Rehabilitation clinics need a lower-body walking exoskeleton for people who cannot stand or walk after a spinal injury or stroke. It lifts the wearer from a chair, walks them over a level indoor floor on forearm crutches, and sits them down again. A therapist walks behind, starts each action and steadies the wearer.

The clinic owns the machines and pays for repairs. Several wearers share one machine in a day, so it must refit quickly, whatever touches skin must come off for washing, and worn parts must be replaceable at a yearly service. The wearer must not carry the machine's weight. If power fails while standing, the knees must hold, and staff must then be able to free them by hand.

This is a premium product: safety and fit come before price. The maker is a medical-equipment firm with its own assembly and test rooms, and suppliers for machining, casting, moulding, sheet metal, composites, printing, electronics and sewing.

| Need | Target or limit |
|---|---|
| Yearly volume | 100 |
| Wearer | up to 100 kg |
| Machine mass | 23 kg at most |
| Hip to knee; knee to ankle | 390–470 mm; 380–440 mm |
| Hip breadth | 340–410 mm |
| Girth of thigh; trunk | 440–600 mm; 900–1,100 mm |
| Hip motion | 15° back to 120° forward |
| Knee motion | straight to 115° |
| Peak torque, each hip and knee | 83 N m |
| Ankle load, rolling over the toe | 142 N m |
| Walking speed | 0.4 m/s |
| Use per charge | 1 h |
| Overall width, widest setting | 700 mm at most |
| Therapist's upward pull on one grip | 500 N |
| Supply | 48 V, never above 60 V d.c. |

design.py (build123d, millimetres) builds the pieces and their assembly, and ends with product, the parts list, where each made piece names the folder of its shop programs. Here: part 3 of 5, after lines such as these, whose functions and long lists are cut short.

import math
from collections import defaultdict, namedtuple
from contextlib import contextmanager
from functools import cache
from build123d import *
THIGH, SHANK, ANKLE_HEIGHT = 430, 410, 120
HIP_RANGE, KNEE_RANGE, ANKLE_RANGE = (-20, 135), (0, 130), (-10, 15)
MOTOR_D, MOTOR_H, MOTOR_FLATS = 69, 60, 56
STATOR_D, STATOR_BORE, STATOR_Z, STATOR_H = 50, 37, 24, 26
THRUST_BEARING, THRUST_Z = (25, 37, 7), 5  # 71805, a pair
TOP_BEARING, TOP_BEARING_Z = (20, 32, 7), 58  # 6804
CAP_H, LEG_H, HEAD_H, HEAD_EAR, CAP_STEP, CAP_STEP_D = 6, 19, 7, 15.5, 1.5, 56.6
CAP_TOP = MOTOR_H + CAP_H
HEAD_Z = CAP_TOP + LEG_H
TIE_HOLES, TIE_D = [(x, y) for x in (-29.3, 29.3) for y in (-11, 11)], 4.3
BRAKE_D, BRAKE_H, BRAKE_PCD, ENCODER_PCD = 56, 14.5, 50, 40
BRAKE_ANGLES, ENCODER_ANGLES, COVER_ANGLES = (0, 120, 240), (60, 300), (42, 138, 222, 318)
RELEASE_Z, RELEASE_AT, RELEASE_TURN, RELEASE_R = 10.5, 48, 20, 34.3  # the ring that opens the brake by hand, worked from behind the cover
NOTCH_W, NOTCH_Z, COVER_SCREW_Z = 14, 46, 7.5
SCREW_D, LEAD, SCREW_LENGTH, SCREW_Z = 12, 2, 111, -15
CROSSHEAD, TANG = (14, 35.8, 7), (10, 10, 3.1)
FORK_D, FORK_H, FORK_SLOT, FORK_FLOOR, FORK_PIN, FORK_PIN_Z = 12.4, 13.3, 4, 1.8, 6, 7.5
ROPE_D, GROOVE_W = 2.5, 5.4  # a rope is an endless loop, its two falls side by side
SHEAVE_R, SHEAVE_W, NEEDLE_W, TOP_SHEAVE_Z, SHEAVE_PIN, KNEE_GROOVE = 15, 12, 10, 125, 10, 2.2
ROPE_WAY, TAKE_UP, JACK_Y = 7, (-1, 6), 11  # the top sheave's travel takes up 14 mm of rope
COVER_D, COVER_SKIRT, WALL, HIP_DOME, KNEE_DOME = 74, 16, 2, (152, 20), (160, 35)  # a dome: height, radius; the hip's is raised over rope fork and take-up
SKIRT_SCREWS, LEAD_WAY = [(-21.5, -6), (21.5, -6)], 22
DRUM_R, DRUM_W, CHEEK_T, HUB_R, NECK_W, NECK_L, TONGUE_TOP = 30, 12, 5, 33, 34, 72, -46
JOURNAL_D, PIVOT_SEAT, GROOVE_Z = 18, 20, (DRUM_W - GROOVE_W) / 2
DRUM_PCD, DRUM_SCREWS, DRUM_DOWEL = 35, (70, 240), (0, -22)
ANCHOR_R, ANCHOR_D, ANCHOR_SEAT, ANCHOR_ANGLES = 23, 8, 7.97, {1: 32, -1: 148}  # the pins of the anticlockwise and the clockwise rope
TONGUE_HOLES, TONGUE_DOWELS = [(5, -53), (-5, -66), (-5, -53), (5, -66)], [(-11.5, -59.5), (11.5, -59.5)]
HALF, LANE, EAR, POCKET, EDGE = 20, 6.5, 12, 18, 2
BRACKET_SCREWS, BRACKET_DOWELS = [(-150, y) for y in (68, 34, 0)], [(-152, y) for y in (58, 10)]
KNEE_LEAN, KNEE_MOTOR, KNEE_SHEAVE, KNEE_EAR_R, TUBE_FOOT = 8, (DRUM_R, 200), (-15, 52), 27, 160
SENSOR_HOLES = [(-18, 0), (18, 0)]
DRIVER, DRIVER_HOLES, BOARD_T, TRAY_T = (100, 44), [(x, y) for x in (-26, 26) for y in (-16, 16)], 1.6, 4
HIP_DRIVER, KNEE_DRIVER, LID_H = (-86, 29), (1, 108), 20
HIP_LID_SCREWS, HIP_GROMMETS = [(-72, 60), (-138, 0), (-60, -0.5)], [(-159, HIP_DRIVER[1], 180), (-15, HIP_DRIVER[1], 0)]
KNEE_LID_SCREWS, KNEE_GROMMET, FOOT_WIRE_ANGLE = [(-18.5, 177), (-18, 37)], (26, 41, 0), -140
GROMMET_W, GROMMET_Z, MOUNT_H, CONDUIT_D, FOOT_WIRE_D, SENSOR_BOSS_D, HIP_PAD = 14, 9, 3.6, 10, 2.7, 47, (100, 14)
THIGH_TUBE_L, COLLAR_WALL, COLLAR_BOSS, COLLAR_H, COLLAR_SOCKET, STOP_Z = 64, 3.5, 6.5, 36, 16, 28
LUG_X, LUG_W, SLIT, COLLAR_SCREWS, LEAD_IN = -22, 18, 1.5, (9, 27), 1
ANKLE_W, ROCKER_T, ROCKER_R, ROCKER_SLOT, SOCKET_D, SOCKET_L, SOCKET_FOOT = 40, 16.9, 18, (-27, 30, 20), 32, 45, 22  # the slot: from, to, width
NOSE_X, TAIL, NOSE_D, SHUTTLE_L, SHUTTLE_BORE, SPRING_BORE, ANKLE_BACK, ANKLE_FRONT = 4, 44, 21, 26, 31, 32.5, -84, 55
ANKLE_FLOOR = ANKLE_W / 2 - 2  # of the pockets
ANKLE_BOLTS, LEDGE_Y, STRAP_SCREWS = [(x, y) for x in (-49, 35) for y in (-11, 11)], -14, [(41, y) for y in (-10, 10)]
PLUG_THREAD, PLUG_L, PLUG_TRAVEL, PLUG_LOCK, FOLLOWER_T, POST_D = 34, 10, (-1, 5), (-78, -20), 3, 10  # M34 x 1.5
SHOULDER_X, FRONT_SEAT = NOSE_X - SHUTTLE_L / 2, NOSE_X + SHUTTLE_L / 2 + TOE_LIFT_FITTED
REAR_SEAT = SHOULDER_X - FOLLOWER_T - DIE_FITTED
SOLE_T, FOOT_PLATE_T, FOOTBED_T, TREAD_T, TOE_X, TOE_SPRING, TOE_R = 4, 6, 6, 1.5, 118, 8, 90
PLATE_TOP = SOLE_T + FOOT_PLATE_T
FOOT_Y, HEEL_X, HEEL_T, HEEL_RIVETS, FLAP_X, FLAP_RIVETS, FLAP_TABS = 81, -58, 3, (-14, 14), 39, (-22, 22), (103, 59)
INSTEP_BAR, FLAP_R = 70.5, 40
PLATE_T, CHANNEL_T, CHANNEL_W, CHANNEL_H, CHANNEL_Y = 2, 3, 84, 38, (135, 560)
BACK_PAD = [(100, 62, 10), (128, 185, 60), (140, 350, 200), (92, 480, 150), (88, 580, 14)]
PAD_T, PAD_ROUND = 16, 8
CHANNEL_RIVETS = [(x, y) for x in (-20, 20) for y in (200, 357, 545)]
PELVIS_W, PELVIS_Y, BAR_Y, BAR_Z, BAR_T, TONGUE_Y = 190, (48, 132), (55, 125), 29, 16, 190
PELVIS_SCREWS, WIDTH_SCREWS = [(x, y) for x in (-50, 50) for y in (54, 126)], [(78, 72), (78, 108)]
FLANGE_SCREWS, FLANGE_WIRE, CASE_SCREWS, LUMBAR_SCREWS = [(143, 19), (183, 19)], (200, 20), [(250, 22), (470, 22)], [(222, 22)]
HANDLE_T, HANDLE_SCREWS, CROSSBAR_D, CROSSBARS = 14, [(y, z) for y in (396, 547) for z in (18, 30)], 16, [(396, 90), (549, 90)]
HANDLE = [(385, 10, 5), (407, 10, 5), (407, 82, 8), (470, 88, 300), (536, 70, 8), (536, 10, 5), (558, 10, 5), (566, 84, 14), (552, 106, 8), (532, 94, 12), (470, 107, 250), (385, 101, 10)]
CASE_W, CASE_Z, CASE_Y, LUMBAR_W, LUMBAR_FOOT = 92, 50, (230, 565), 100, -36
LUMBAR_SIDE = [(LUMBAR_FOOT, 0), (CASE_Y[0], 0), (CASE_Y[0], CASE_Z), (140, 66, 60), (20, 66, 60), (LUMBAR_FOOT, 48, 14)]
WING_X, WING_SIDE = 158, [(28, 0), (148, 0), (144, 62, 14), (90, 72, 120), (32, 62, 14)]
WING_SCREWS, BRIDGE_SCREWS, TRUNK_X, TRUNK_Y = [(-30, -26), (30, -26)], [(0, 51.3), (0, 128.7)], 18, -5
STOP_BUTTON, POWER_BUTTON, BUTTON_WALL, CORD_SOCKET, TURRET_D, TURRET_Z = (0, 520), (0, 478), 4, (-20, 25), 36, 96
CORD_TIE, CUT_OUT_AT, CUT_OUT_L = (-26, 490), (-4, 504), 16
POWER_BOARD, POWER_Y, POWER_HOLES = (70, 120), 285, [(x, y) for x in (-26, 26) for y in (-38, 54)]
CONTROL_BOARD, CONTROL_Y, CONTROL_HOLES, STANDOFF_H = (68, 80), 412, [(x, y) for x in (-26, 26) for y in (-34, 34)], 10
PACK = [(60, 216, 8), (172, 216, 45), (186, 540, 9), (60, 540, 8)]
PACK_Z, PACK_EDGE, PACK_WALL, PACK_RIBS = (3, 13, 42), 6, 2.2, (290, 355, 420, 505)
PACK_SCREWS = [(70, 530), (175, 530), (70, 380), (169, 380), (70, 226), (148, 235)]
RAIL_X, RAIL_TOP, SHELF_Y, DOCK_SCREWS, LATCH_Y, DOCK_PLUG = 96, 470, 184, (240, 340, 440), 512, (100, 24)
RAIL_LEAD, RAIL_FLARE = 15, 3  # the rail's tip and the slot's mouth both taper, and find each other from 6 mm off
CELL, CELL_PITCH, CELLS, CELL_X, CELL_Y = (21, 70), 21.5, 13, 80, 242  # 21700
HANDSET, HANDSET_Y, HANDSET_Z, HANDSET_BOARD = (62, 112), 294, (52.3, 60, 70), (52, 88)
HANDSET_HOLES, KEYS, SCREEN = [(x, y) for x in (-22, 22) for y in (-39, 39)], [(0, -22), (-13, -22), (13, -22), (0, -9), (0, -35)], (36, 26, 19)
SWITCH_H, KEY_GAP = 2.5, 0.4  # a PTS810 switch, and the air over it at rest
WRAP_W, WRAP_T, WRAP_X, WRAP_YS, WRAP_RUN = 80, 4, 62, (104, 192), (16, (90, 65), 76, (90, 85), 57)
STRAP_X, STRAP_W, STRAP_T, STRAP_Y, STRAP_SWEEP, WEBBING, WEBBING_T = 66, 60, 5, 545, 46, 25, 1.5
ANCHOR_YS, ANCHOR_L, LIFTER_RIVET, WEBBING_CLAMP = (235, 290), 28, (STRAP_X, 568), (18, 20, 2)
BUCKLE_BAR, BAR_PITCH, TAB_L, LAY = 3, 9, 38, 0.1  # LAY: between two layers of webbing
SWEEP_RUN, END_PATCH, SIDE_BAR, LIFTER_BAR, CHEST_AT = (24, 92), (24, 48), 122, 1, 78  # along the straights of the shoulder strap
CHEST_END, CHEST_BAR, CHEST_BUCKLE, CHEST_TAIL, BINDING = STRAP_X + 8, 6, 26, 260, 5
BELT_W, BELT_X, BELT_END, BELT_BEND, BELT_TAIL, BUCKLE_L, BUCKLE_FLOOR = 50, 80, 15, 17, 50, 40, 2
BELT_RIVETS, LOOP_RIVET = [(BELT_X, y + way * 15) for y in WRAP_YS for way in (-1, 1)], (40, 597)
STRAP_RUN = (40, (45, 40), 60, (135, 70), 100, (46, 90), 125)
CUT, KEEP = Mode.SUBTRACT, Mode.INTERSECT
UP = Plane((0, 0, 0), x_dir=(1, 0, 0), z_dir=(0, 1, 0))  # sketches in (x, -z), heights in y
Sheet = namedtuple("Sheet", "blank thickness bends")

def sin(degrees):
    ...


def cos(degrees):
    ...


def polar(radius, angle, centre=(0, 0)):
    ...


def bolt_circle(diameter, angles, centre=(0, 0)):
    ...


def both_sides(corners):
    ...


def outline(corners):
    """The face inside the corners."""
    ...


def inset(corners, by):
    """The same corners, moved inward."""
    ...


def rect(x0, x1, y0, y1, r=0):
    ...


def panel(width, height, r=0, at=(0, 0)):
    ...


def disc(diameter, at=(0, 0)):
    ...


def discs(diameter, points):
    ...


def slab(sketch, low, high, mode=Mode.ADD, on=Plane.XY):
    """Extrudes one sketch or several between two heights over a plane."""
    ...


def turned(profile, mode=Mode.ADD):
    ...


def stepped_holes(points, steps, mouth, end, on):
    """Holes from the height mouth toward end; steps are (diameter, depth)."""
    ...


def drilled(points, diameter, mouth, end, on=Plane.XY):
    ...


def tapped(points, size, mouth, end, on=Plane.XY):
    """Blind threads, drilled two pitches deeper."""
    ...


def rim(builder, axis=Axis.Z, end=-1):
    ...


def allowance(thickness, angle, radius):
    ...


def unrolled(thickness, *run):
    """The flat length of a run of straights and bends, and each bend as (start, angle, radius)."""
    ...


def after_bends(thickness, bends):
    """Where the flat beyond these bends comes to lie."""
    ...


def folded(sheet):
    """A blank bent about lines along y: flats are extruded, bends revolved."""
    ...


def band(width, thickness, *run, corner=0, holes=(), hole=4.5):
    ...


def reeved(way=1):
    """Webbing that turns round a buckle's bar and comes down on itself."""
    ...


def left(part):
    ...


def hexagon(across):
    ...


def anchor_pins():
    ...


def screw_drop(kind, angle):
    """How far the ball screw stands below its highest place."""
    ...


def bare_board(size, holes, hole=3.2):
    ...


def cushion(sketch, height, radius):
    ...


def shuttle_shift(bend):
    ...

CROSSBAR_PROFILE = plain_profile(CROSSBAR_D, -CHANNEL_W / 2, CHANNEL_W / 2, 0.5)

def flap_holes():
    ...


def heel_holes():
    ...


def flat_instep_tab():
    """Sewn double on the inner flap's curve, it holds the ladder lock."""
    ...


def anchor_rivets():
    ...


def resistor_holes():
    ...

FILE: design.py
def flat_spine_channel():
    """Unrolled from the edge of its left flange; y is the height."""
    leg = CHANNEL_H - 4 - CHANNEL_T
    length, bends = unrolled(CHANNEL_T, leg, (90, 4), CHANNEL_W - 2 * (4 + CHANNEL_T), (90, 4), leg)

    def web(points, height=0):
        return [(length / 2 + x, height + y) for x, y in points]

    def flanges(points):
        return [(x, y) for y, z in points for x in (CHANNEL_H - z, length - CHANNEL_H + z)]

    holes = discs(4.2, web(CHANNEL_RIVETS) + web(POWER_HOLES, POWER_Y) + web(CONTROL_HOLES, CONTROL_Y) + web([*resistor_holes(), CUT_OUT_AT])) + discs(6.4, flanges(FLANGE_SCREWS))
    holes += discs(6.4, flanges(HANDLE_SCREWS + CASE_SCREWS + LUMBAR_SCREWS)) + discs(GROMMET_W, flanges([FLANGE_WIRE]))
    holes += [panel(36, high, 8, at) for high, at in zip((40, 130, 90), web([(0, 164), (0, 280), (0, 415)]))]
    return Sheet(rect(0, length, *CHANNEL_Y, 3) - holes, CHANNEL_T, bends)


def make_spine_channel():
    return folded(flat_spine_channel())


def make_handle():
    """Drawn in (height, rearward)."""
    with BuildPart() as p:
        slab(outline(HANDLE), -HANDLE_T / 2, HANDLE_T / 2)
        fillet(rim(p) + rim(p, end=0), 3)
        drilled(HANDLE_SCREWS + CROSSBARS, 5.5, -HANDLE_T / 2, HANDLE_T / 2)
    return p.part


def make_crossbar():
    with BuildPart() as p:
        turned(CROSSBAR_PROFILE)
        for way in (-1, 1):
            tapped([(0, 0)], 5, way * CHANNEL_W / 2, way * (CHANNEL_W / 2 - 13))
    return p.part


def make_spine_case():
    half, (low, high), (width, height) = CASE_W / 2, CASE_Y, HANDSET
    foot = HANDSET_Y - height / 2
    with BuildPart() as p:
        slab(rect(-half, half, low - 20, high, 8), 0, CASE_Z)
        chamfer(rim(p), 5)
        slab(rect(-half + WALL, half - WALL, low - 30, high - WALL, 2), 0, CASE_Z - 6, CUT)
        slab(rect(-half + 6, half - 6, low - 30, high - 6, 2), 0, CASE_Z - WALL, CUT)
        slab(rect(-half, half, low - 30, low + 0.3), 0, CASE_Z, CUT)
        slab([rect(y - 12, y + 13 + 3 * (y > 500), -1, CASE_Z) for y in (396, 547)], CHANNEL_W / 2 - 0.4, half, CUT, Plane.YZ)  # the handles' posts pass here
        slab([rect(y - 12, y + 13 + 3 * (y > 500), -1, CASE_Z) for y in (396, 547)], -half, 0.4 - CHANNEL_W / 2, CUT, Plane.YZ)
        for way in (-1, 1):
            slab(discs(12, CASE_SCREWS), way * (CHANNEL_W / 2 + 0.1), way * half, on=Plane.YZ)
        drilled(CASE_SCREWS, 5.5, -half, half, Plane.YZ)
        slab(rect(-width / 2 - 2.4, width / 2 + 2.4, foot - 2, foot + 28, 3), CASE_Z, HANDSET_Z[2] + 2.4)  # the handset's holster
        slab(rect(-width / 2 - 0.4, width / 2 + 0.4, foot, foot + 29), HANDSET_Z[0] - 0.3, HANDSET_Z[2] + 0.4, CUT)
        slab(rect(-width / 2 + 7, width / 2 - 7, foot + 9, foot + 60, 6), HANDSET_Z[2], HANDSET_Z[2] + 3, CUT)
        slab(rect(5 - half, half - 5, POWER_BUTTON[1] - 16, high - 5), CASE_Z - BUTTON_WALL, CASE_Z - 1)  # bears a blow on the stop button
        slab(disc(TURRET_D, STOP_BUTTON), CASE_Z, TURRET_Z)  # lifts the stop button's head 10 mm above the handles, where a palm finds it
        fillet(rim(p), 2)
        drilled([STOP_BUTTON], TURRET_D - 6, CASE_Z - BUTTON_WALL, TURRET_Z - BUTTON_WALL)
        drilled([STOP_BUTTON, POWER_BUTTON], 16.2, CASE_Z - BUTTON_WALL, TURRET_Z)
        drilled([(CORD_SOCKET[0], -CORD_SOCKET[1])], 10, high - WALL, high, UP)
    return p.part


def make_lumbar_cover():
    half = LUMBAR_W / 2
    with BuildPart() as p:
        slab(outline(LUMBAR_SIDE), -half, half, on=Plane.YZ)
        for way in (-1, 1):
            slab(outline(WING_SIDE), way * half, way * WING_X, on=Plane.YZ)
        room = inset(LUMBAR_SIDE, WALL)
        slab(outline([(room[0][0], 0), (CASE_Y[0], 0), (CASE_Y[0], CASE_Z - WALL), *room[3:]]), WALL - half, half - WALL, CUT, Plane.YZ)
        room = inset(WING_SIDE, WALL)
        for way in (-1, 1):
            slab(outline([(room[0][0], 0), (room[1][0], 0), *room[2:]]), way * (half + WALL), way * (WING_X - WALL), CUT, Plane.YZ)
            slab(discs(15, LUMBAR_SCREWS), way * (CHANNEL_W / 2 + 0.1), way * half, on=Plane.YZ)
            drilled(LUMBAR_SCREWS, 10.5, way * half, way * (half - 2), Plane.YZ)
        slab(rect(PELVIS_Y[0] - 2, PELVIS_Y[1] + 1, 0, BAR_Z + BAR_T + 1), -WING_X, WING_X, CUT, Plane.YZ)
        slab([panel(GROMMET_W, 2 * (LID_H - 4), 0, (TRUNK_Y, 0)), panel(14, 56, 0, (FLANGE_WIRE[0], 0))], -half, half, CUT, Plane.YZ)
        drilled(LUMBAR_SCREWS, 5.5, -half, half, Plane.YZ)
        drilled(both_sides(WIDTH_SCREWS), 14, BAR_Z, 80)  # a key reaches the width clamps
        slab([rect(x - 4, x + 4, LUMBAR_FOOT + 1, y + 4, 1) for x, y in WING_SCREWS], 0, 10)
        drilled(WING_SCREWS, 2.3, 0, 10)
    return p.part


def make_power_board():
    return bare_board(POWER_BOARD, POWER_HOLES)


def make_control_board():
    return bare_board(CONTROL_BOARD, CONTROL_HOLES)


def make_stop_button():
    with BuildPart() as p:
        turned([(0, -18), (8, -18), (8, 0), (10, 0), (10, 4), (7, 4), (7, 9), (14.5, 10), (14.5, 17, 4), (0, 18)])
    return p.part


def make_power_button():
    with BuildPart() as p:
        turned([(0, -18), (8, -18), (8, 0), (9.5, 0), (9, 2), (6.5, 2), (6.5, 3), (0, 3)])
    return p.part


def make_panel_nut():
    with BuildPart() as p:
        slab(hexagon(19) - disc(16), 0, 3)
    return p.part


def tee(play, flare=0):
    """The dock's rail, seen from above."""
    wide, deep = play + flare, play + flare / 4
    return outline([(RAIL_X + x, -z) for x, z in both_sides([(7 + wide, 0), (7 + wide, 5.8 - deep), (13 + wide, 5.8 - deep), (13 + wide, 8.7 + deep)])])


@cache
def make_right_battery_dock():
    foot, (x, z) = PACK[0][1], DOCK_PLUG
    with BuildPart() as p:
        slab(rect(RAIL_X - 24, RAIL_X + 24, foot - 1, RAIL_TOP, 3), 0, PACK_Z[0] - 0.3)
        slab(tee(0), foot, RAIL_TOP - RAIL_LEAD, on=UP)
        loft([UP.offset(RAIL_TOP - RAIL_LEAD) * tee(0), UP.offset(RAIL_TOP) * tee(0, -RAIL_FLARE)], ruled=True)
        slab(rect(LUMBAR_W / 2 + 0.3, RAIL_X + 26, SHELF_Y, foot, 3), 0, 36)
        slab(rect(LUMBAR_W / 2, RAIL_X + 24, SHELF_Y + WALL, foot - 3), 0, 34, CUT)
        slab(panel(16, 8, 0, (x, -z)), foot - 3, foot, CUT, UP)
        latch = [(RAIL_TOP - 4, -PLATE_T), (552, -PLATE_T), (552, 2.7), (LATCH_Y + 6, 2.7), (LATCH_Y, 4.6), (LATCH_Y, 2.7), (RAIL_TOP - 4, 2.7)]
        slab(outline(latch), RAIL_X + 8, RAIL_X + 21, on=Plane.YZ)  # a thumb bends it forward to free the pack
        drilled([(RAIL_X, y) for y in DOCK_SCREWS], 2.3, 0, 9)
        slab([rect(u - 4, u + 20, v - 4, v + 4, 3) for u, v in anchor_rivets() if foot < v < RAIL_TOP], 0, PACK_Z[0], CUT)
    return p.part


def pack_shell(face, seam):
    """One half of a pack, from its outer face to the seam."""
    way = math.copysign(1, seam - face)
    with BuildPart() as room:
        slab(outline(inset(PACK, PACK_WALL)), face + way * PACK_WALL, seam)
        chamfer(rim(room, end=-(way < 0)), PACK_EDGE - 1.2)
    with BuildPart() as p:
        slab(outline(PACK), face, seam)
        chamfer(rim(p, end=-(way < 0)), PACK_EDGE)
        add(room.part, mode=CUT)
    return p.part


@cache
def make_right_battery_tray():
    (front, seam, _), foot = PACK_Z, PACK[0][1]
    with BuildPart() as p:
        add(pack_shell(front, seam))
        slab([rect(RAIL_X - 15.5, RAIL_X + 15.5, foot + 4.5, RAIL_TOP + 3), rect(145, 147, CELL_Y, 520), rect(RAIL_X - 1, RAIL_X + 1, RAIL_TOP, 520)], front + 2, seam - 1.5)
        slab([rect(0, 200, y - 1, y + 1) & outline(inset(PACK, PACK_EDGE - 1.5)) for y in PACK_RIBS], front + 2, seam - 1.5)
        slab(discs(8, PACK_SCREWS), front + 2, seam)
        slab(rect(RAIL_X - 15.5 - RAIL_FLARE, RAIL_X + 15.5 + RAIL_FLARE, foot + 4.5, foot + RAIL_LEAD + 2), front + 2, seam - 1.5)
        slab(tee(0.3), foot + RAIL_LEAD, RAIL_TOP + 0.5, CUT, UP)
        loft([UP.offset(foot - 1) * tee(0.3, RAIL_FLARE), UP.offset(foot + RAIL_LEAD) * tee(0.3)], ruled=True, mode=CUT)
        slab(rect(RAIL_X + 4, RAIL_X + 25, LATCH_Y - 4, LATCH_Y + 10), front + 2, front + 4)
        slab(rect(RAIL_X + 7, RAIL_X + 22, LATCH_Y - 0.5, LATCH_Y + 7), front, front + 2, CUT)
        stepped_holes(PACK_SCREWS, [(6, 0), (6, 7.5), (3.2, 7.5), (3.2, seam - front)], front, seam, Plane.XY)
    return p.part


@cache
def make_right_battery_shell():
    (_, seam, rear), (x, z), foot = PACK_Z, DOCK_PLUG, PACK[0][1]
    with BuildPart() as p:
        add(pack_shell(rear, seam))
        slab(discs(7.5, PACK_SCREWS), seam, rear - 2)
        drilled(PACK_SCREWS, 2.3, seam, seam + 9)
        top = CELL_Y + CELLS * CELL_PITCH
        slab([rect(u - 1, u + 1, CELL_Y - 4, top + 4) for u in (CELL_X + 8, CELL_X + 62)] + [rect(CELL_X - 4, CELL_X + 86, v - 1, v + 1) for v in (300, 460)], 26, rear - 2)  # ribs cradle the cells
        slab(rect(CELL_X - 0.2, CELL_X + 82.2, CELL_Y - 0.2, top + 0.2), seam, seam + 21.7, CUT)
        slab(panel(16, 8, 0, (x, -z)), foot - 1, foot + 3, CUT, UP)
    return p.part


def make_left_battery_dock():
    return left(make_right_battery_dock())


def make_left_battery_tray():
    return left(make_right_battery_tray())


def make_left_battery_shell():
    return left(make_right_battery_shell())


def make_cell_block():
    """Thirteen cells between two holders, the protection board in the wider one"""
    half = CELLS * CELL_PITCH / 2
    with BuildPart() as p:
        slab(discs(CELL[0], [((k + 0.5) * CELL_PITCH - half, 11.5) for k in range(CELLS)]), 2, 2 + CELL[1], on=Plane.YZ)
        slab([rect(0, 10, -half, half), rect(60, 82, -half, half)], 0, 23)
    return p.part


def make_dock_contact(length):
    """Half of a blind-mating pair, its mating face on z = 0."""
    with BuildPart() as p:
        slab(panel(16, 8), 0, length)
        slab(panel(20, 11), length, length + 2)
    return p.part


def make_handset_back():
    low, seam, _ = HANDSET_Z
    with BuildPart() as p:
        slab(panel(*HANDSET, 9), low, seam)
        fillet(rim(p, end=0), 2)
        slab(panel(HANDSET[0] - 2 * WALL, HANDSET[1] - 2 * WALL, 7), low + WALL, seam, CUT)
        slab(discs(8.4, HANDSET_HOLES), low + 1, seam - BOARD_T)
        stepped_holes(HANDSET_HOLES, [(6, 0), (6, 4.1), (3.2, 4.1), (3.2, 8)], low, seam, Plane.XY)
    return p.part


def make_handset_face():
    _, seam, high = HANDSET_Z
    with BuildPart() as p:
        slab(panel(*HANDSET, 9), seam, high)
        fillet(rim(p), 2)
        slab(panel(HANDSET[0] - 2 * WALL, HANDSET[1] - 2 * WALL, 7), seam, high - WALL, CUT)
        slab(discs(6.5, HANDSET_HOLES), seam, high - 1)
        drilled(HANDSET_HOLES, 2.3, seam, seam + 7.5)
        slab([panel(SCREEN[0] - 4, SCREEN[1] - 4, 1, (0, SCREEN[2])), *discs(9.6, KEYS)], high - WALL, high, CUT)
        drilled([(0, -seam - 4)], 5.5, HANDSET[1] / 2 - WALL, HANDSET[1] / 2, UP)
    return p.part

def make_handset_keys():
    """Five keys, each on a thin arm from a ring that is glued under the face."""
    under, centre = HANDSET_Z[2] - WALL, Pos(*KEYS[0])
    arms = [Rot(0, 0, angle) * rect(14, 16, *reach) for angle, reach in ((0, (-14.5, 0)), (90, (0, 14.5)), (180, (0, 14.5)), (270, (-14.5, 0)))]
    with BuildPart() as p:
        slab([centre * bit for bit in (disc(45) - disc(40), Rot(0, 0, 45) * rect(0, 21, -1, 1), *arms)], under - 1, under)
        slab(discs(9, KEYS), under - 1, under + WALL + 1)
        slab(discs(3, KEYS), HANDSET_Z[1] + SWITCH_H + KEY_GAP, under)
    return p.part


def make_handset_board():
    return bare_board(HANDSET_BOARD, HANDSET_HOLES)


def make_screen():
    with BuildPart() as p:
        slab(panel(*SCREEN[:2]), -2, 0)
    return p.part


COIL = (Vector(-122, 428, -11), Vector(-180, 312, -8))


def make_coiled_cord():
    (x, z), top, (start, end) = CORD_SOCKET, CASE_Y[1], COIL
    along, pitch, handset = (end - start).normalized(), (end - start).length / 24, Vector(0, HANDSET_Y + HANDSET[1] / 2, HANDSET_Z[1] + 4)
    tails = [Edge.make_spline([Vector(p) for p in ((x, top + 12, z), (-52, 598, 20), (-98, 584, 8), (-112, 545, -8), (-117, 480, -11), start)], [Vector(0, 1, 0), along]),
             Edge.make_spline([Vector(p) for p in (end, (-191, 298, 16), (-176, 306, 48), (-100, 352, 52), (-28, 388, 62), handset + Vector(0, 17, 0))], [along, Vector(0, -1, 0)])]
    turns = [corner for k in range(24) for corner in ((5, k * pitch), (9.5, (k + 0.2) * pitch), (9.5, (k + 0.7) * pitch), (5, (k + 0.9) * pitch))]
    with BuildPart() as p:
        add(Plane(start, z_dir=along).location * Solid.revolve(Plane.XZ * outline([(0, -1), (4, -1), *turns, (4, 24 * pitch + 1), (0, 24 * pitch + 1)]), 360, Axis.Z))
        for tail in tails:
            sweep(Plane(tail @ 0, z_dir=tail % 0) * disc(4.5), tail)
        slab(disc(10, (x, -z)), top - 5, top, on=UP)
        slab(disc(13, (x, -z)), top, top + 13, on=UP)
        slab(disc(12, (x, -z)), top - 5, top - WALL, on=UP)  # a lip behind the wall takes the pull
        slab(disc(8, (0, -handset.Z)), handset.Y + 2, handset.Y + 18, on=UP)
        drilled([(0, -handset.Z)], 5, handset.Y + 2, handset.Y + 6, UP)
    return p.part


def make_handset_socket():
    """Fitted from inside, so that its lead's plug needn't pass the wall; z = 0 is the wall's outside"""
    with BuildPart() as p:
        turned([(0, -3), (3.5, -3), (3.5, -WALL), (2.5, -WALL), (2.5, 6), (0, 6)])
    return p.part


def make_socket_nut():
    with BuildPart() as p:
        slab(hexagon(7) - disc(5), 0, 2)
    return p.part


# Pads and straps

def make_back_pad():
    return cushion(outline(inset(both_sides(BACK_PAD), 1)), PAD_T - 1, PAD_ROUND)


def make_back_pad_cover():
    with BuildPart() as p:
        add(cushion(outline(both_sides(BACK_PAD)), PAD_T, PAD_ROUND + 1))
        add(make_back_pad(), mode=CUT)
    return p.part


def sacral_layer(thickness, radius):
    length, bends = unrolled(thickness, 62, (48, radius), 196, (48, radius), 62)
    blank = outline([(length / 2 + x, y, r) for x, y, r in both_sides([(length / 2 - 58, -66, 10), (length / 2, -40, 12), (length / 2, 60, 12)])])
    return Sheet(blank, thickness, bends)


def flat_sacral_backing():
    blank, t, bends = sacral_layer(1, 41)
    heads = [panel(12, 16, 4, (blank.center().X + x, y)) for x, y in PELVIS_SCREWS + WING_SCREWS]
    return Sheet(blank - heads, t, bends)


def flat_sacral_pad():
    return sacral_layer(10, 31)


def flat_sacral_lining():
    return sacral_layer(1, 30)


def flat_sacral_hem():
    """The tape along the pad's lower edge and up the two seams of its middle panel."""
    return Sheet(outline(both_sides([(94, -66), (94, -52), (80, -52), (80, 58), (74, 58), (74, -52)])), 1, [])


def make_sacral_hem():
    return folded(flat_sacral_hem())


def flat_torso_wrap():
    return band(WRAP_W, WRAP_T, *WRAP_RUN, corner=10)


def belt(over, *front):
    """Webbing from its clamps on the back plate round the outside of a wrap; over: what else lies under it in front."""
    start, (_, back_r), side, (_, front_r), _ = WRAP_RUN
    across, forward = WRAP_X + start + back_r + WRAP_T - BELT_BEND - BELT_X + BELT_END, PAD_T + back_r + WRAP_T + side - BELT_BEND - WEBBING_T
    return band(BELT_W, WEBBING_T, across, (90, BELT_BEND), forward + over, (90, front_r + WRAP_T), *front, corner=3, holes=[(BELT_END, y - WRAP_YS[0]) for _, y in BELT_RIVETS[:2]], hole=4.2)


def flat_buckle_belt():
    return belt(0, WRAP_RUN[-1] + 1 + BUCKLE_L / 2)


def flat_tail_belt():
    """Its tail runs through the buckle, and lets the trunk's girth out from 890 to 1120 mm."""
    return belt(WEBBING_T + BUCKLE_FLOOR, 2 * WRAP_RUN[-1] + 2, (90, WRAP_RUN[3][1] + WRAP_T + WEBBING_T), BELT_TAIL)


def flat_webbing_clamp():
    """Spreads a rivet's grip over the weave"""
    return Sheet(panel(*WEBBING_CLAMP[:2], 3) - disc(4.2), WEBBING_CLAMP[2], [])


def flat_strap_sleeve():
    angle, radius = STRAP_RUN[3]
    return band(STRAP_W - 8, 1, 12, (angle, radius + STRAP_T))


def flat_pad_hem():
    return band(18, 1, 2 * STRAP_X - STRAP_W - 1)


def flat_hanging_loop():
    return band(12, WEBBING_T, 2 * LOOP_RIVET[0] + 18, corner=3, holes=[(9, 0), (2 * LOOP_RIVET[0] + 9, 0)], hole=4.2)


def flat_chest_strap_tail():
    """The long half of the chest strap: from its slider round the buckle's adjusting bar, with its spare end."""
    return band(WEBBING, WEBBING_T, CHEST_END + CHEST_BAR, *reeved(), CHEST_TAIL, corner=3)


def chest_crease():
    """The slanting fold from which that end hangs down: where it starts on the blank, its angle and its radius."""
    return Pos(flat_chest_strap_tail().blank.bounding_box().max.X - CHEST_TAIL + WEBBING / 2 + 3, 0) * Rot(0, 0, 45), -180, WEBBING_T


def swept_strap(width, thickness, bends, start, end, tail):
    """A strap whose last straight sweeps outward, under the arm."""
    first = bends[-1][0] + allowance(thickness, *bends[-1][1:])
    a, b, w, lean = first + SWEEP_RUN[0], first + SWEEP_RUN[1], width / 2, 0.15 * width
    return outline([(start, -w, w / 3), (a + lean, -w, 40 + w), (b + lean, STRAP_SWEEP - w, 40 - w), (end, STRAP_SWEEP - w, tail), (end, STRAP_SWEEP + w, tail),
                    (b - lean, STRAP_SWEEP + w, 40 + w), (a - lean, w, 40 - w), (start, w, w / 3)])


def flat_right_shoulder_strap():
    length, bends = unrolled(STRAP_T, *STRAP_RUN)
    return Sheet(swept_strap(STRAP_W, STRAP_T, bends, 0, length, 14), STRAP_T, bends)


PATCH_AT = Pos(sum(SWEEP_RUN) / 2, STRAP_SWEEP / 2) * Rot(0, 0, math.degrees(math.atan(STRAP_SWEEP / (SWEEP_RUN[1] - SWEEP_RUN[0]))))


def down_strap(thickness):
    """The run of what is sewn down the front of a shoulder strap."""
    angle, radius = STRAP_RUN[-2]
    return unrolled(thickness, STRAP_RUN[-3], (angle, radius + STRAP_T), STRAP_RUN[-1])


def flat_right_strap_rail():
    """The red cord on which the chest strap slides."""
    length, bends = down_strap(3)
    beyond = Pos(length - STRAP_RUN[-1], 0) * PATCH_AT * rect(-END_PATCH[0] / 2, 100, -60, 60)
    return Sheet(swept_strap(9, 3, bends, BINDING, length, 1) - beyond, 3, bends)


def flat_right_strap_binding():
    length, bends = down_strap(1)
    edges = swept_strap(STRAP_W, 1, bends, 0, length, 1) - swept_strap(STRAP_W - 2 * BINDING, 1, bends, BINDING, length, 1)
    return Sheet(edges & rect(0, length - 14, -STRAP_W, 2 * STRAP_W), 1, bends)


def flat_strap_patch():
    return Sheet(panel(*END_PATCH), 2, [])


def flat_side_strap():
    """From the back pad's cover up to the shoulder strap's ladder lock, and back with 125 mm to spare."""
    strap, angle, bend = flat_right_shoulder_strap(), STRAP_RUN[-2][0], 6
    off_pad = (after_bends(STRAP_T, strap.bends) * Pos(strap.blank.bounding_box().max.X - STRAP_RUN[-1] + SIDE_BAR, 0)).position.Z
    free = (off_pad - (bend + WEBBING_T) * (1 - cos(angle))) / sin(angle)
    return band(WEBBING, WEBBING_T, TAB_L, (angle, bend), free, *reeved(), free - 8, (-angle, bend - WEBBING_T), 30, corner=3)


def flat_buckle_tab():
    return band(WEBBING, WEBBING_T, TAB_L, *reeved(), TAB_L - 8)


def flat_chest_strap():
    """The short half, sewn round the bar of the buckle's socket."""
    return band(WEBBING, WEBBING_T, CHEST_END - CHEST_BAR - CHEST_BUCKLE, *reeved(), 16, corner=3)


def flat_lifter_strap():
    """From its rivet on the back plate up to the ladder lock on the shoulder strap's slope."""
    (angle, radius), bend = STRAP_RUN[1], 12
    drop = PAD_T + (radius + STRAP_T - bend) * (1 - cos(angle)) - WEBBING_T
    free = drop / sin(angle)
    foot = STRAP_Y + STRAP_RUN[0] + (radius + STRAP_T - bend) * sin(angle) - free * cos(angle)
    return band(WEBBING, WEBBING_T, foot - LIFTER_RIVET[1] + 10, (angle, bend), free + LIFTER_BAR, *reeved(-1), free - 8, corner=3, holes=[(10, 0)], hole=4.2)


def flat_anchor_tab():
    return band(WEBBING, WEBBING_T, ANCHOR_L, holes=[(9, 0)], hole=4.2)


def make_anchor_tab():
    return folded(flat_anchor_tab())


def make_sacral_pad():
    return folded(flat_sacral_pad())


def make_sacral_backing():
    return folded(flat_sacral_backing())


def make_sacral_lining():
    return folded(flat_sacral_lining())


def make_buckle_belt():
    return folded(flat_buckle_belt())


def make_tail_belt():
    return folded(flat_tail_belt())


def make_webbing_clamp():
    return folded(flat_webbing_clamp())


def make_strap_sleeve():
    return folded(flat_strap_sleeve())


def make_pad_hem():
    return folded(flat_pad_hem())


def make_hanging_loop():
    return folded(flat_hanging_loop())


def make_chest_strap_tail():
    (blank, t, bends), (crease, angle, radius), far = flat_chest_strap_tail(), chest_crease(), 2 * CHEST_TAIL
    place, half = after_bends(t, bends) * crease, WEBBING / 2 / cos(45)
    stations = [(allowance(t, angle * k / 12, radius), place * after_bends(t, [(0, angle * k / 12, radius)])) for k in range(13)]
    with BuildPart() as p:
        add(folded(Sheet(blank & crease * rect(-far, 0, -far, far), t, bends)))
        loft([bent * (Plane.YZ.offset(x) * rect(-x - half, half - x, 0, t)) for x, bent in stations])
        slab(crease.inverse() * blank & rect(stations[-1][0], far, -far, far), 0, t, on=Plane(stations[-1][1]))
    return p.part


def make_torso_wrap():
    return folded(flat_torso_wrap())


def make_right_shoulder_strap():
    return folded(flat_right_shoulder_strap())


def make_left_shoulder_strap():
    return left(make_right_shoulder_strap())


def make_right_strap_rail():
    return folded(flat_right_strap_rail())


def make_left_strap_rail():
    return left(make_right_strap_rail())


def make_right_strap_binding():
    return folded(flat_right_strap_binding())


def make_left_strap_binding():
    return left(make_right_strap_binding())


def make_strap_patch():
    return folded(flat_strap_patch())


def make_buckle_tab():
    return folded(flat_buckle_tab())


def make_side_strap():
    return folded(flat_side_strap())


def make_chest_strap():
    return folded(flat_chest_strap())


def make_lifter_strap():
    return folded(flat_lifter_strap())


# Places, bodies and order of assembly

PLACES, BODIES, STEPS = defaultdict(list), defaultdict(list, torso=[]), [[]]
GROUPS, JOINS, JOINTS, STOPS, LOOPS, COUPLES, FOLLOWERS, SPRINGS, ROPES, DRIVES, TOOLS, HARNESSES = ([] for _ in range(12))
X, Y, Z, OVER = Vector(1, 0, 0), Vector(0, 1, 0), Vector(0, 0, 1), Rot(180, 0, 0)
HANDS = {1: "right", -1: "left"}


def turn(x, z):
    return Plane((0, 0, 0), x_dir=x, z_dir=z).location


def numbers(vector):
    return [round(v, 4) for v in vector]


class Frame:
    """A link's frame, worked out for the right side; side -1 mirrors all that is put in it."""

    def __init__(self, place, body, side=1):
        self.place, self.body, self.side = place, body, side

    def sub(self, move=Location(), body=None):
        return Frame(self.place * move, body or self.body, self.side)

    def seen(self, v):
        return Vector(v.X, v.Y * self.side, v.Z)

    def at(self, *point):
        return numbers(self.seen((self.place * Pos(*point)).position))

    def way(self, *v):
        return numbers(self.seen((self.place * Pos(*v)).position - self.place.position).normalized())

    def axis(self, *v):
        return [self.side * c for c in self.way(*v)]

    def placed(self, spot, flip="y"):
        """flip: the piece's own axis across which it is symmetric, or was mirrored."""
        plane = Plane(self.place * spot)
        x, z = (self.seen(v) * (self.side if flip == name else 1) for v, name in ((plane.x_dir, "x"), (plane.z_dir, "z")))
        return Plane(self.seen(plane.origin), x_dir=x, z_dir=z).location

    def unmirrored(self, spot=Location(), flip="y"):
        return Frame(self.placed(spot, flip), self.body)

    def copy(self, piece, spot=Location(), flip="y"):
        piece = piece.replace("~", HANDS[self.side].title())
        PLACES[piece].append(self.placed(spot, flip))
        BODIES[self.body].append(f"{piece}-{len(PLACES[piece])}")
        return BODIES[self.body][-1]

    def put(self, piece, spot=Location(), way=None, travel=50, flip="y", join=None, **how):
        """One copy as one step; it comes along its own z unless a way is given."""
        name = self.copy(piece, spot, flip)
        STEPS[-1].append({"put": [name], **(how or {"from": self.way(way) if way else self.sub(spot).way(Z), "travel": travel})})
        if join:
            JOINS.append([name, *join])
        return name

    def row(self, piece, points, height, on=Location(), under=False, travel=50, join=None):
        """Screws or pins side by side, as one step."""
        names = [self.copy(piece, on * Pos(*p, height) * (OVER if under else Location())) for p in points]
        STEPS[-1].append({"put": names, "from": self.sub(on).way(-Z if under else Z), "travel": travel})
        JOINS.extend([name, *join] for name in names if join)
        return names

    def bearing(self, piece, spot, turning, way):
        rings = [self.copy(f"{piece} outer", spot), self.sub(body=turning).copy(f"{piece} inner", spot)]
        STEPS[-1].append({"put": rings, "from": self.way(way), "travel": 40})
        return rings

    def fit(self, name, way, travel):
        STEPS[-1].append({"put": [f"@{name}"], "from": self.way(way), "travel": travel})

    def joint(self, name, kind, moves, at, axis, **more):
        JOINTS.append({"name": name, "type": kind, "on": self.body, "moves": moves, "at": self.at(*at), "axis": (self.axis if kind == "hinge" else self.way)(axis), **more})


@contextmanager
def group(name):
    STEPS.append([])
    yield name
    GROUPS.append({"group": name, "steps": STEPS.pop()})


def stops(joint, limits, *between):
    STOPS.extend({"joint": joint, "at": limit, "between": list(between)} for limit in limits)


def release_ring(m):
    return m.sub(Pos(0, 0, CAP_TOP + RELEASE_Z) * Rot(0, 0, RELEASE_AT), f"{HANDS[m.side]} brake release")


def motor_module(m, kind, angle, limits):
    """Motor, ball screw and top sheave of a joint that stands at this angle."""
    name, drop, braked = f"{HANDS[m.side]} {kind}", screw_drop(kind, angle), kind == "knee"
    rotor, screw, top = m.sub(body=f"{name} rotor"), m.sub(Pos(0, 0, SCREW_Z - drop), f"{name} screw"), Pos(SHEAVE_R, 0, TOP_SHEAVE_Z) * Plane.XZ.location
    with group(f"{name} shaft"):
        shaft = rotor.put("Rotor shaft")
        magnets = rotor.put("Rotor", travel=70, join=(shaft, "glue"))
        rotor.put("Encoder ring", join=(shaft, "glue"))
    with group(f"{name} cap"):
        cap = m.put("Motor cap", Pos(0, 0, MOTOR_H))
        outer, inner = m.bearing("Top bearing", Pos(0, 0, TOP_BEARING_Z), rotor.body, -Z)
        JOINS.extend([[outer, cap, "press"], [inner, shaft, "press"]])
        encoder = m.put("Encoder head", Pos(0, 0, TOP_BEARING_Z), -Z)
        m.row("Cap screw M2.5x6", bolt_circle(ENCODER_PCD, ENCODER_ANGLES), TOP_BEARING_Z - 2, under=True)
    top_sheave = sheave(m, f"{name} top sheave", top)
    with group(f"{name} head"):
        m.put("Sheave head", Pos(0, 0, HEAD_Z))
        m.fit(top_sheave, Z, 50)
        m.put("Take up pin", top * Pos(0, 0, -HEAD_EAR - 0.5))
        m.row("Set screw M6x16", [(SHEAVE_R, way * JACK_Y) for way in (-1, 1)], TOP_SHEAVE_Z + TAKE_UP[0] - SHEAVE_PIN / 2 - 0.5 + 16)
    ends = {f"{name} lower rope": screw.sub(Pos(0, 0, -CROSSHEAD[2]) * OVER), f"{name} upper rope": screw.sub(Pos(0, 0, SCREW_LENGTH))}
    for label, end in ends.items():
        with group(label):  # pinned on the bench; the fork is then screwed home, backed off into line and set with thread locker
            fork = end.put("Rope fork")
            end.row("Fork pin", [(0, FORK_PIN_Z)], -5, Plane.YZ.location, join=(fork, "press"))
    with group(f"{name} motor"):
        housing = m.put("Motor housing")
        stator = m.put("Stator", Pos(0, 0, STATOR_Z), join=(housing, "glue"))
        for k in (1, 0):
            outer, inner = m.bearing("Thrust bearing", Pos(0, 0, THRUST_Z + k * THRUST_BEARING[2]), rotor.body, -Z)
            JOINS.extend([[outer, housing, "press"], [inner, shaft, "press"]])  # push fits, clamped by the retainer and the ball nut
        m.put("Bearing retainer", way=-Z)
        m.fit(f"{name} shaft", Z, 90)
        nut, spindle = rotor.copy("Ball nut", Pos(0, 0, THRUST_Z)), screw.copy("Ball screw")
        STEPS[-1].append({"put": [nut, spindle], "from": m.way(-Z), "travel": 130})
        JOINS.append([nut, shaft, "glue"])  # thread locker, as the drive reverses
        screw.put("Crosshead", way=-Z)
        for label, end in ends.items():
            end.fit(label, Z, 50)
        m.fit(f"{name} cap", Z, 70)
        brake = None
        if braked:
            brake = m.copy("Brake", Pos(0, 0, CAP_TOP))
            hub = rotor.copy("Brake hub", Pos(0, 0, CAP_TOP))
            release = release_ring(m)
            lever = release.copy("Brake release")
            STEPS[-1].append({"put": [brake, hub, lever], "from": m.way(Z), "travel": 60})
            m.joint(release.body, "hinge", release.body, (0, 0, CAP_TOP + RELEASE_Z), Z, range=[0, RELEASE_TURN], holds_by=[brake, lever])
            JOINS.append([hub, shaft, "glue"])
            m.row("Cap screw M3x20", bolt_circle(BRAKE_PCD, BRAKE_ANGLES), CAP_TOP + BRAKE_H)
    m.joint(rotor.body, "hinge", rotor.body, (0, 0, STATOR_Z), Z)
    m.joint(screw.body, "slide", screw.body, (0, 0, 0), -Z, range=[screw_drop(kind, limit) - drop for limit in limits])
    COUPLES.append({"follows": screw.body, "drive": name, "ratio": math.radians(DRUM_R), "cable": True})
    COUPLES.append({"follows": rotor.body, "drive": screw.body, "ratio": m.side * 360 / LEAD, "between": [nut, spindle], "unit": True})
    # 94.2 : 1 at 87 % gives 44 N m from the motor's rated 0.54 N m; the driver's limit of 9.4 A gives 83 N m. Full speed takes 33 V. The brake holds 124 N m
    DRIVES.append({"joint": name, "by": [stator, magnets], "rated": 44, "peak": 83, "speed": 183, "brake": braked})
    return {"frame": m, "forks": ends.values(), "stator": stator, "encoder": encoder, "brake": brake}


def sheave(frame, name, spot, piece="Sheave"):
    wheel = frame.sub(spot, name)
    with group(name):
        pulley = wheel.put(piece, flip="z")
        wheel.put("Needle bearing", join=(pulley, "press"))
    frame.sub(spot).joint(name, "hinge", name, (0, 0, 0), Z)
    return name


def pivot_link(frame, block):
    """Rope drum and two cheeks, pinned and screwed to a block's tongue."""
    f, sides, face = frame.unmirrored(flip="z"), (Location(), Rot(0, 180, 0)), DRUM_W / 2 + CHEEK_T
    f.put("Link cheek", sides[1] * Pos(0, 0, DRUM_W / 2))
    drum = f.put("Rope drum")
    f.put("Link cheek", Pos(0, 0, DRUM_W / 2))
    f.row("Dowel 6x22", [DRUM_DOWEL], -face, join=(drum, "press"))
    f.row("Dowel 6x22", TONGUE_DOWELS, -face, join=(block, "press"))
    for side in sides:
        f.row("Button screw M5x10", bolt_circle(DRUM_PCD, DRUM_SCREWS) + TONGUE_HOLES[:2], face - 3, side)
    return drum


def drive_unit(f, link, name, kind, motor, drum, sheaves, screws, dowels):
    """Closes a housing round its link and sheaves, and mounts motor, sensor and driver."""
    hip, m = kind == "hip", motor["frame"]
    face = OVER if hip else Location()  # the side that carries driver and sensor
    with group(f"{name} outer half"):
        outer = f.put(f"~ {kind} outer half")
        f.put("Pivot bush", Pos(0, 0, EAR) * OVER, travel=40, join=(outer, "press"))
    inner = f.put(f"~ {kind} inner half")
    f.put("Pivot bush", Pos(0, 0, -EAR), travel=40, join=(inner, "press"))
    f.row("Dowel 6x16", dowels, -8, join=(inner, "press"))
    f.row("Sheave pin", [at for _, at in sheaves], -EAR, join=(inner, "press"))
    if hip:
        f.row("Dowel 6x28", BRACKET_DOWELS, -14, join=(inner, "press"))
        f.fit(f"{name} bracket", Z, 60)
    for wheel, _ in sheaves:
        f.fit(wheel, Z, 40)
    f.fit(f"{name} link", Z, 90)
    f.fit(f"{name} motor", Z, 70)
    m.fit(f"{name} head", Z, 60)
    inner_ties, outer_ties = ([p for p in TIE_HOLES if (p[1] > 0) == side] for side in (hip, not hip))
    m.row("Cap screw M4x100", inner_ties, HEAD_Z + HEAD_H, travel=150)
    # The ropes are laid round their sheaves while the housing is open, and each bight is pinned between the cheeks
    link.row("Anchor pin", anchor_pins()[:1 + hip], -DRUM_W / 2 - CHEEK_T, join=(drum, "press"))
    if not hip:
        link.put("Knee stop pin", Pos(*anchor_pins()[1], -16), join=(drum, "press"))
    f.fit(f"{name} outer half", Z, 60)
    m.row("Cap screw M4x100", outer_ties, HEAD_Z + HEAD_H, travel=150)
    link.put("Sensor magnet", face * Pos(0, 0, 16), join=(drum, "glue"))
    sensor = f.put("Joint sensor", face * Pos(0, 0, HALF))
    f.row("Cap screw M2.5x6", SENSOR_HOLES, HALF + 2, face)
    for at in [(0, 0)] + [KNEE_SHEAVE] * (not hip):
        f.put("Pivot cap", Pos(*at) * face * OVER * Pos(0, 0, HALF), join=(outer if hip else inner, "glue"))
    seat = f.unmirrored(Pos(*HIP_DRIVER, -HALF) * OVER if hip else Pos(*KNEE_DRIVER, HALF) * Rot(0, 0, -90))
    seat.put("Driver tray")
    seat.put("Thermal pad")
    board = seat.put("Driver board" if hip else "Knee driver board", Pos(0, 0, TRAY_T))
    last = seat.row("Button screw M3x10", DRIVER_HOLES, TRAY_T + BOARD_T)[-1]
    for angle in (0, 180):
        skirt = m.sub(Rot(0, 0, angle))
        skirt.put("Motor skirt", way=Y, flip="x")
        skirt.row("Button screw M3x8", [(x, -z) for x, z in SKIRT_SCREWS], HALF + 3.5, UP.location)
    return {**motor, "wired after": last, "housing": f, "outer": outer, "inner": inner, "sensor": sensor, "board": board, "seat": seat.sub(Pos(0, 0, TRAY_T + BOARD_T))}


def cover_motor(unit, kind):
    cover = unit["frame"].sub(Rot(0, 0, 0 if kind == "hip" else 180))
    cover.put(f"{kind.title()} motor cover", travel=170)
    for angle in COVER_ANGLES[1:3]:
        cover.row("Button screw M3x8", [(0, COVER_SCREW_Z)], COVER_D / 2 + 0.2, Plane.YZ.rotated((0, 0, angle)).location, travel=10)
    if unit["brake"]:
        release_ring(unit["frame"]).row("Release knob", [(0, 0)], RELEASE_R, Plane.YZ.location, travel=12)


def grommets(unit, kind):
    hip = kind == "hip"
    spots = [Pos(x, y) * Rot(0, 0, angle) * (OVER if hip else Location()) * Pos(0, 0, HALF) for x, y, angle in (HIP_GROMMETS if hip else [KNEE_GROMMET])]
    unit["grommets"] = [(unit["housing"].put("Grommet", spot), unit["housing"].sub(spot)) for spot in spots]


def close_drive(unit, kind):
    f, hip = unit["housing"], kind == "hip"
    way = -1 if hip else 1
    lid = f.put(f"~ {kind} lid", Pos(0, 0, way * HALF), Z * way)
    f.row("Button screw M3x8", HIP_LID_SCREWS if hip else KNEE_LID_SCREWS, way * (HALF + 3.5), under=hip)
    if hip:
        pad = f.put("Hip pad", OVER * Pos(0, 0, HALF + LID_H), join=(lid, "glue"))  # on self-adhesive hook tape
        cover = f.put("Hip pad cover", OVER * Pos(0, 0, HALF + LID_H), join=(pad, "glue"))
        f.put("Hip pad piping", OVER * Pos(0, 0, HALF + LID_H + 2), join=(cover, "sew"))


def wrap(frame, centre, radius, angles, way, z=0):
    """Stations of a rope on a wheel, each with a point of either fall; way 1 runs anticlockwise."""
    return [[[frame.body, frame.at(*polar(radius, a, centre), z * frame.side + fall * (ROPE_D / 2 + 0.05)), frame.way(*polar(1, a + 90 * way))] for fall in (-1, 1)] for a in angles]


def on_drum(link, tangent, way):
    pin, lane, r = ANCHOR_ANGLES[way], way * GROOVE_Z, (ANCHOR_D + ROPE_D) / 2
    arc = way * ((way * (pin - tangent) - 70) % 360)
    steps, anchor = math.ceil(abs(arc) / 35), link.sub(Rot(0, 0, pin) * Pos(ANCHOR_R, 0, lane * link.side))
    eye = [[[link.body, anchor.at(fall * r * cos(a), way * r * sin(a)), anchor.way(-fall * sin(a), way * cos(a))] for fall in (-1, 1)] for a in (0, 45, 90)]
    ramp = wrap(link.sub(Rot(0, 0, pin)), (5.5, -18 * way), 10 + ROPE_D / 2, [-15 * way], way, lane)
    return wrap(link, (0, 0), DRUM_R, [tangent + arc * k / steps for k in range(steps + 1)], way, lane) + ramp + eye


def ropes(unit, lower, upper):
    """Two opposed ropes from their forks on the ball screw to their pins in the drum, set to 1.4 kN, so that neither goes slack at 83 N m.

    Each is a sheathed, endless wound Vectran loop of 14 kN, with no splice or grip, at 20 % of that at 83 N m."""
    outward, r = Vector(unit["housing"].way(Z)), (FORK_PIN + ROPE_D) / 2
    top = wrap(unit["frame"].sub(Plane.XZ.location), (SHEAVE_R, TOP_SHEAVE_Z), SHEAVE_R, (180, 135, 90, 45, 0), -1)
    for fork, over, onward in zip(unit["forks"], ([], top), (lower, upper)):
        eye = [[[fork.body, fork.at(0, fall * r * sin(a), FORK_PIN_Z - r * cos(a)), fork.way(0, fall * cos(a), sin(a))] for fall in (-1, 1)] for a in (0, 45, 90)]
        stations = [sorted(pair, key=lambda point: outward.dot(Vector(point[1]))) for pair in eye + over] + onward
        ROPES.extend({"d": ROPE_D, "finish": "#c9a94e plastic", "through": list(fall)} for fall in zip(*stations))


def lay(sheet, flat, x, y=0, top=False):
    """Brings a point of one flat of a bent piece to the origin, with that flat on z = 0."""
    return (after_bends(sheet.thickness, sheet.bends[:flat]) * Pos(x, y, sheet.thickness * top)).inverse()


def middle(sheet, flat, length=16):
    return lay(sheet, flat, sheet.bends[flat][0] - length / 2)


def ladder_lock(f, bar, on, piece="Buckle tab", to_bar=Pos(-TAB_L, 0)):
    """A ladder lock, with the tab that is sewn round its second bar."""
    buckle = f.put("Buckle 25", bar, travel=15)
    tab = f.put(piece, bar * Pos(BAR_PITCH, 0) * Rot(0, 0, 180) * to_bar, join=(on, "sew"), in_place="opened")
    JOINS.append([tab, buckle, "sew"])
    return buckle


def foot(ankle, hand, bend):
    f, name = ankle.sub(Rot(0, 0, bend), f"{hand} foot"), f"{hand} ankle"
    g = f.sub(Pos(0, -ANKLE_HEIGHT) * UP.location)
    bore, shift = Pos(0, -TAIL) * turn(Y, X), shuttle_shift(bend)
    slider, behind = (f.sub(Pos(shift, 0), f"{hand} {body}") for body in ("shuttle", "follower"))
    setting = f.sub(body=f"{hand} ankle preload")
    with group(f"{hand} ankle block"):
        block = f.put("~ ankle block")
        for face in (Location(), OVER):
            bush = f.sub(face * Pos(0, 0, -ROCKER_SLOT[2] / 2))
            bush.put("Ankle bush", path=[list(Vector(bush.way(Z)) * 12), list(Vector(f.way(Y)) * 45)], join=(block, "press"))
        front = slider.put("Eased ankle spring" if bend else "Ankle spring", bore * Pos(0, 0, SHOULDER_X + SHUTTLE_L), -X, 140)  # each spring rides on its post
        shuttle = slider.put("Spring shuttle", bore * Pos(0, 0, NOSE_X), -X, 140)
        follower = behind.put("Spring follower", bore * Pos(0, 0, SHOULDER_X) * OVER, -X, 90)
        rear = behind.put("Pressed die spring" if bend else "Die spring", bore * Pos(0, 0, REAR_SEAT - shift), -X, 90)
        plug = setting.put("Spring adjuster", bore * Pos(0, 0, REAR_SEAT), -X)
        lock, = f.row("Set screw M5x8", [(PLUG_LOCK[0], 0)], PLUG_THREAD / 2 - TAIL + 8, UP.location, travel=12)
        mounts = [tie_mount(f, Pos(x, y, z) * turn(along, -Z), block) for x, y, z, along in ((-28, -91, ANKLE_FLOOR, X), (-48, -TAIL, -ANKLE_W / 2, Y))]
    with group(f"{hand} foot"):
        plate = g.put("~ foot plate", Pos(0, 0, SOLE_T))
        film = g.put("~ foot sensor", Pos(0, 0, PLATE_TOP + 0.1), join=(plate, "glue"))
        bed = g.put("~ footbed", Pos(0, 0, PLATE_TOP), join=(plate, "glue"))
        g.put("~ tread", Pos(0, 0, PLATE_TOP + FOOTBED_T), join=(bed, "glue"))
        g.put("Heel stop", Pos(HEEL_X, FOOT_Y, PLATE_TOP) * Rot(0, 0, 180))
        g.row("Rivet 4x9", heel_holes(), PLATE_TOP + HEEL_T)
        g.put("Outer flap", Pos(FLAP_X, FLAP_TABS[1], PLATE_TOP) * Rot(0, 0, -90))
        flap = g.put("Inner flap", Pos(FLAP_X, FLAP_TABS[0], PLATE_TOP) * Rot(0, 0, 90))
        g.row("Rivet 4x8", flap_holes(), PLATE_TOP + 2, travel=45)
        g.fit(f"{hand} ankle block", Z, 120)
        g.row("Sunk screw M6x20", ANKLE_BOLTS, SOLE_T, under=True)
        g.put("~ sole", way=-Z, join=(plate, "glue"))
        ledge, tab = ANKLE_HEIGHT + LEDGE_Y, flat_instep_tab()
        bar = Pos(STRAP_SCREWS[0][0], INSTEP_BAR, ledge) * Rot(0, 0, 90)
        buckle = ladder_lock(g, bar, flap, "Instep tab", lay(tab, 1, tab.bends[1][0]))
        g.put("Instep strap", bar * Pos(-INSTEP_BAR - ANKLE_W / 2, 0), join=(buckle, "tie"), in_place="threaded")
        g.row("Webbing clamp", [(y - INSTEP_BAR, 0) for _, y in STRAP_SCREWS], WEBBING_T, bar, travel=10)
        g.row("Button screw M4x12", STRAP_SCREWS, ledge + WEBBING_T + WEBBING_CLAMP[2])
    ankle.joint(name, "hinge", f.body, (0, 0, 0), Z, range=[v - bend for v in ANKLE_RANGE], after=raised(f.side), holds_by="load")
    stops(name, [ANKLE_RANGE[0] - bend], shuttle, block)
    stops(name, [ANKLE_RANGE[1] - bend], follower, plug)
    f.joint(slider.body, "slide", slider.body, (NOSE_X + shift, -TAIL), X)
    f.joint(setting.body, "screw", setting.body, (REAR_SEAT, -TAIL), X, pitch=1.5, range=[360 / 1.5 * mm for mm in PLUG_TRAVEL], after={name: -bend, **raised(f.side)},
            holds_by=[lock, plug])
    f.joint(behind.body, "slide", behind.body, (SHOULDER_X + shift, -TAIL), X, range=[shuttle_shift(ANKLE_RANGE[1] + 5) - shift, -shift])
    LOOPS.append({"between": [slider.body, ankle.body], "type": "slot", "at": ankle.at(NOSE_X, -TAIL), "axis": f.axis(Z), "along": f.way(Y)})
    FOLLOWERS.append({"joint": behind.body, "between": [follower, shuttle], "toward": 1})
    SPRINGS.append({"copy": front, "from": [f.body, f.at(FRONT_SEAT, -TAIL)], "to": [slider.body, slider.at(SHOULDER_X + SHUTTLE_L, -TAIL)]})
    SPRINGS.append({"copy": rear, "from": [setting.body, f.at(REAR_SEAT, -TAIL)], "to": [behind.body, behind.at(SHOULDER_X - FOLLOWER_T, -TAIL)]})
    return {"frame": f, "ground": g, "film": film, "mounts": mounts}


def clamp_collar(f, piece, spot, outer_tube, size):
    """The collar at an outer tube's mouth; its z points into that tube."""
    c = f.unmirrored(spot)
    collar = c.put(piece, way=-Z, join=(outer_tube, "clamp"))
    c.row("Cap screw M5x18", [(LUG_X, z) for z in COLLAR_SCREWS], LUG_W / 2, Plane.XZ.location)
    return collar, c.sub(Pos(size[0] / 2 + COLLAR_BOSS, 0))


def telescope(on, name, moves, clamp, inner, travel):
    collar, c = clamp
    stop, = c.row("Hex screw M5x12", [(0, STOP_Z)], 0, Plane.YZ.location, travel=14)
    on.joint(name, "slide", moves, (0, 0, 0), -Z, range=[-travel, travel], after=raised(on.side), holds_by=[collar, inner])
    stops(name, (-travel, travel), stop, inner)
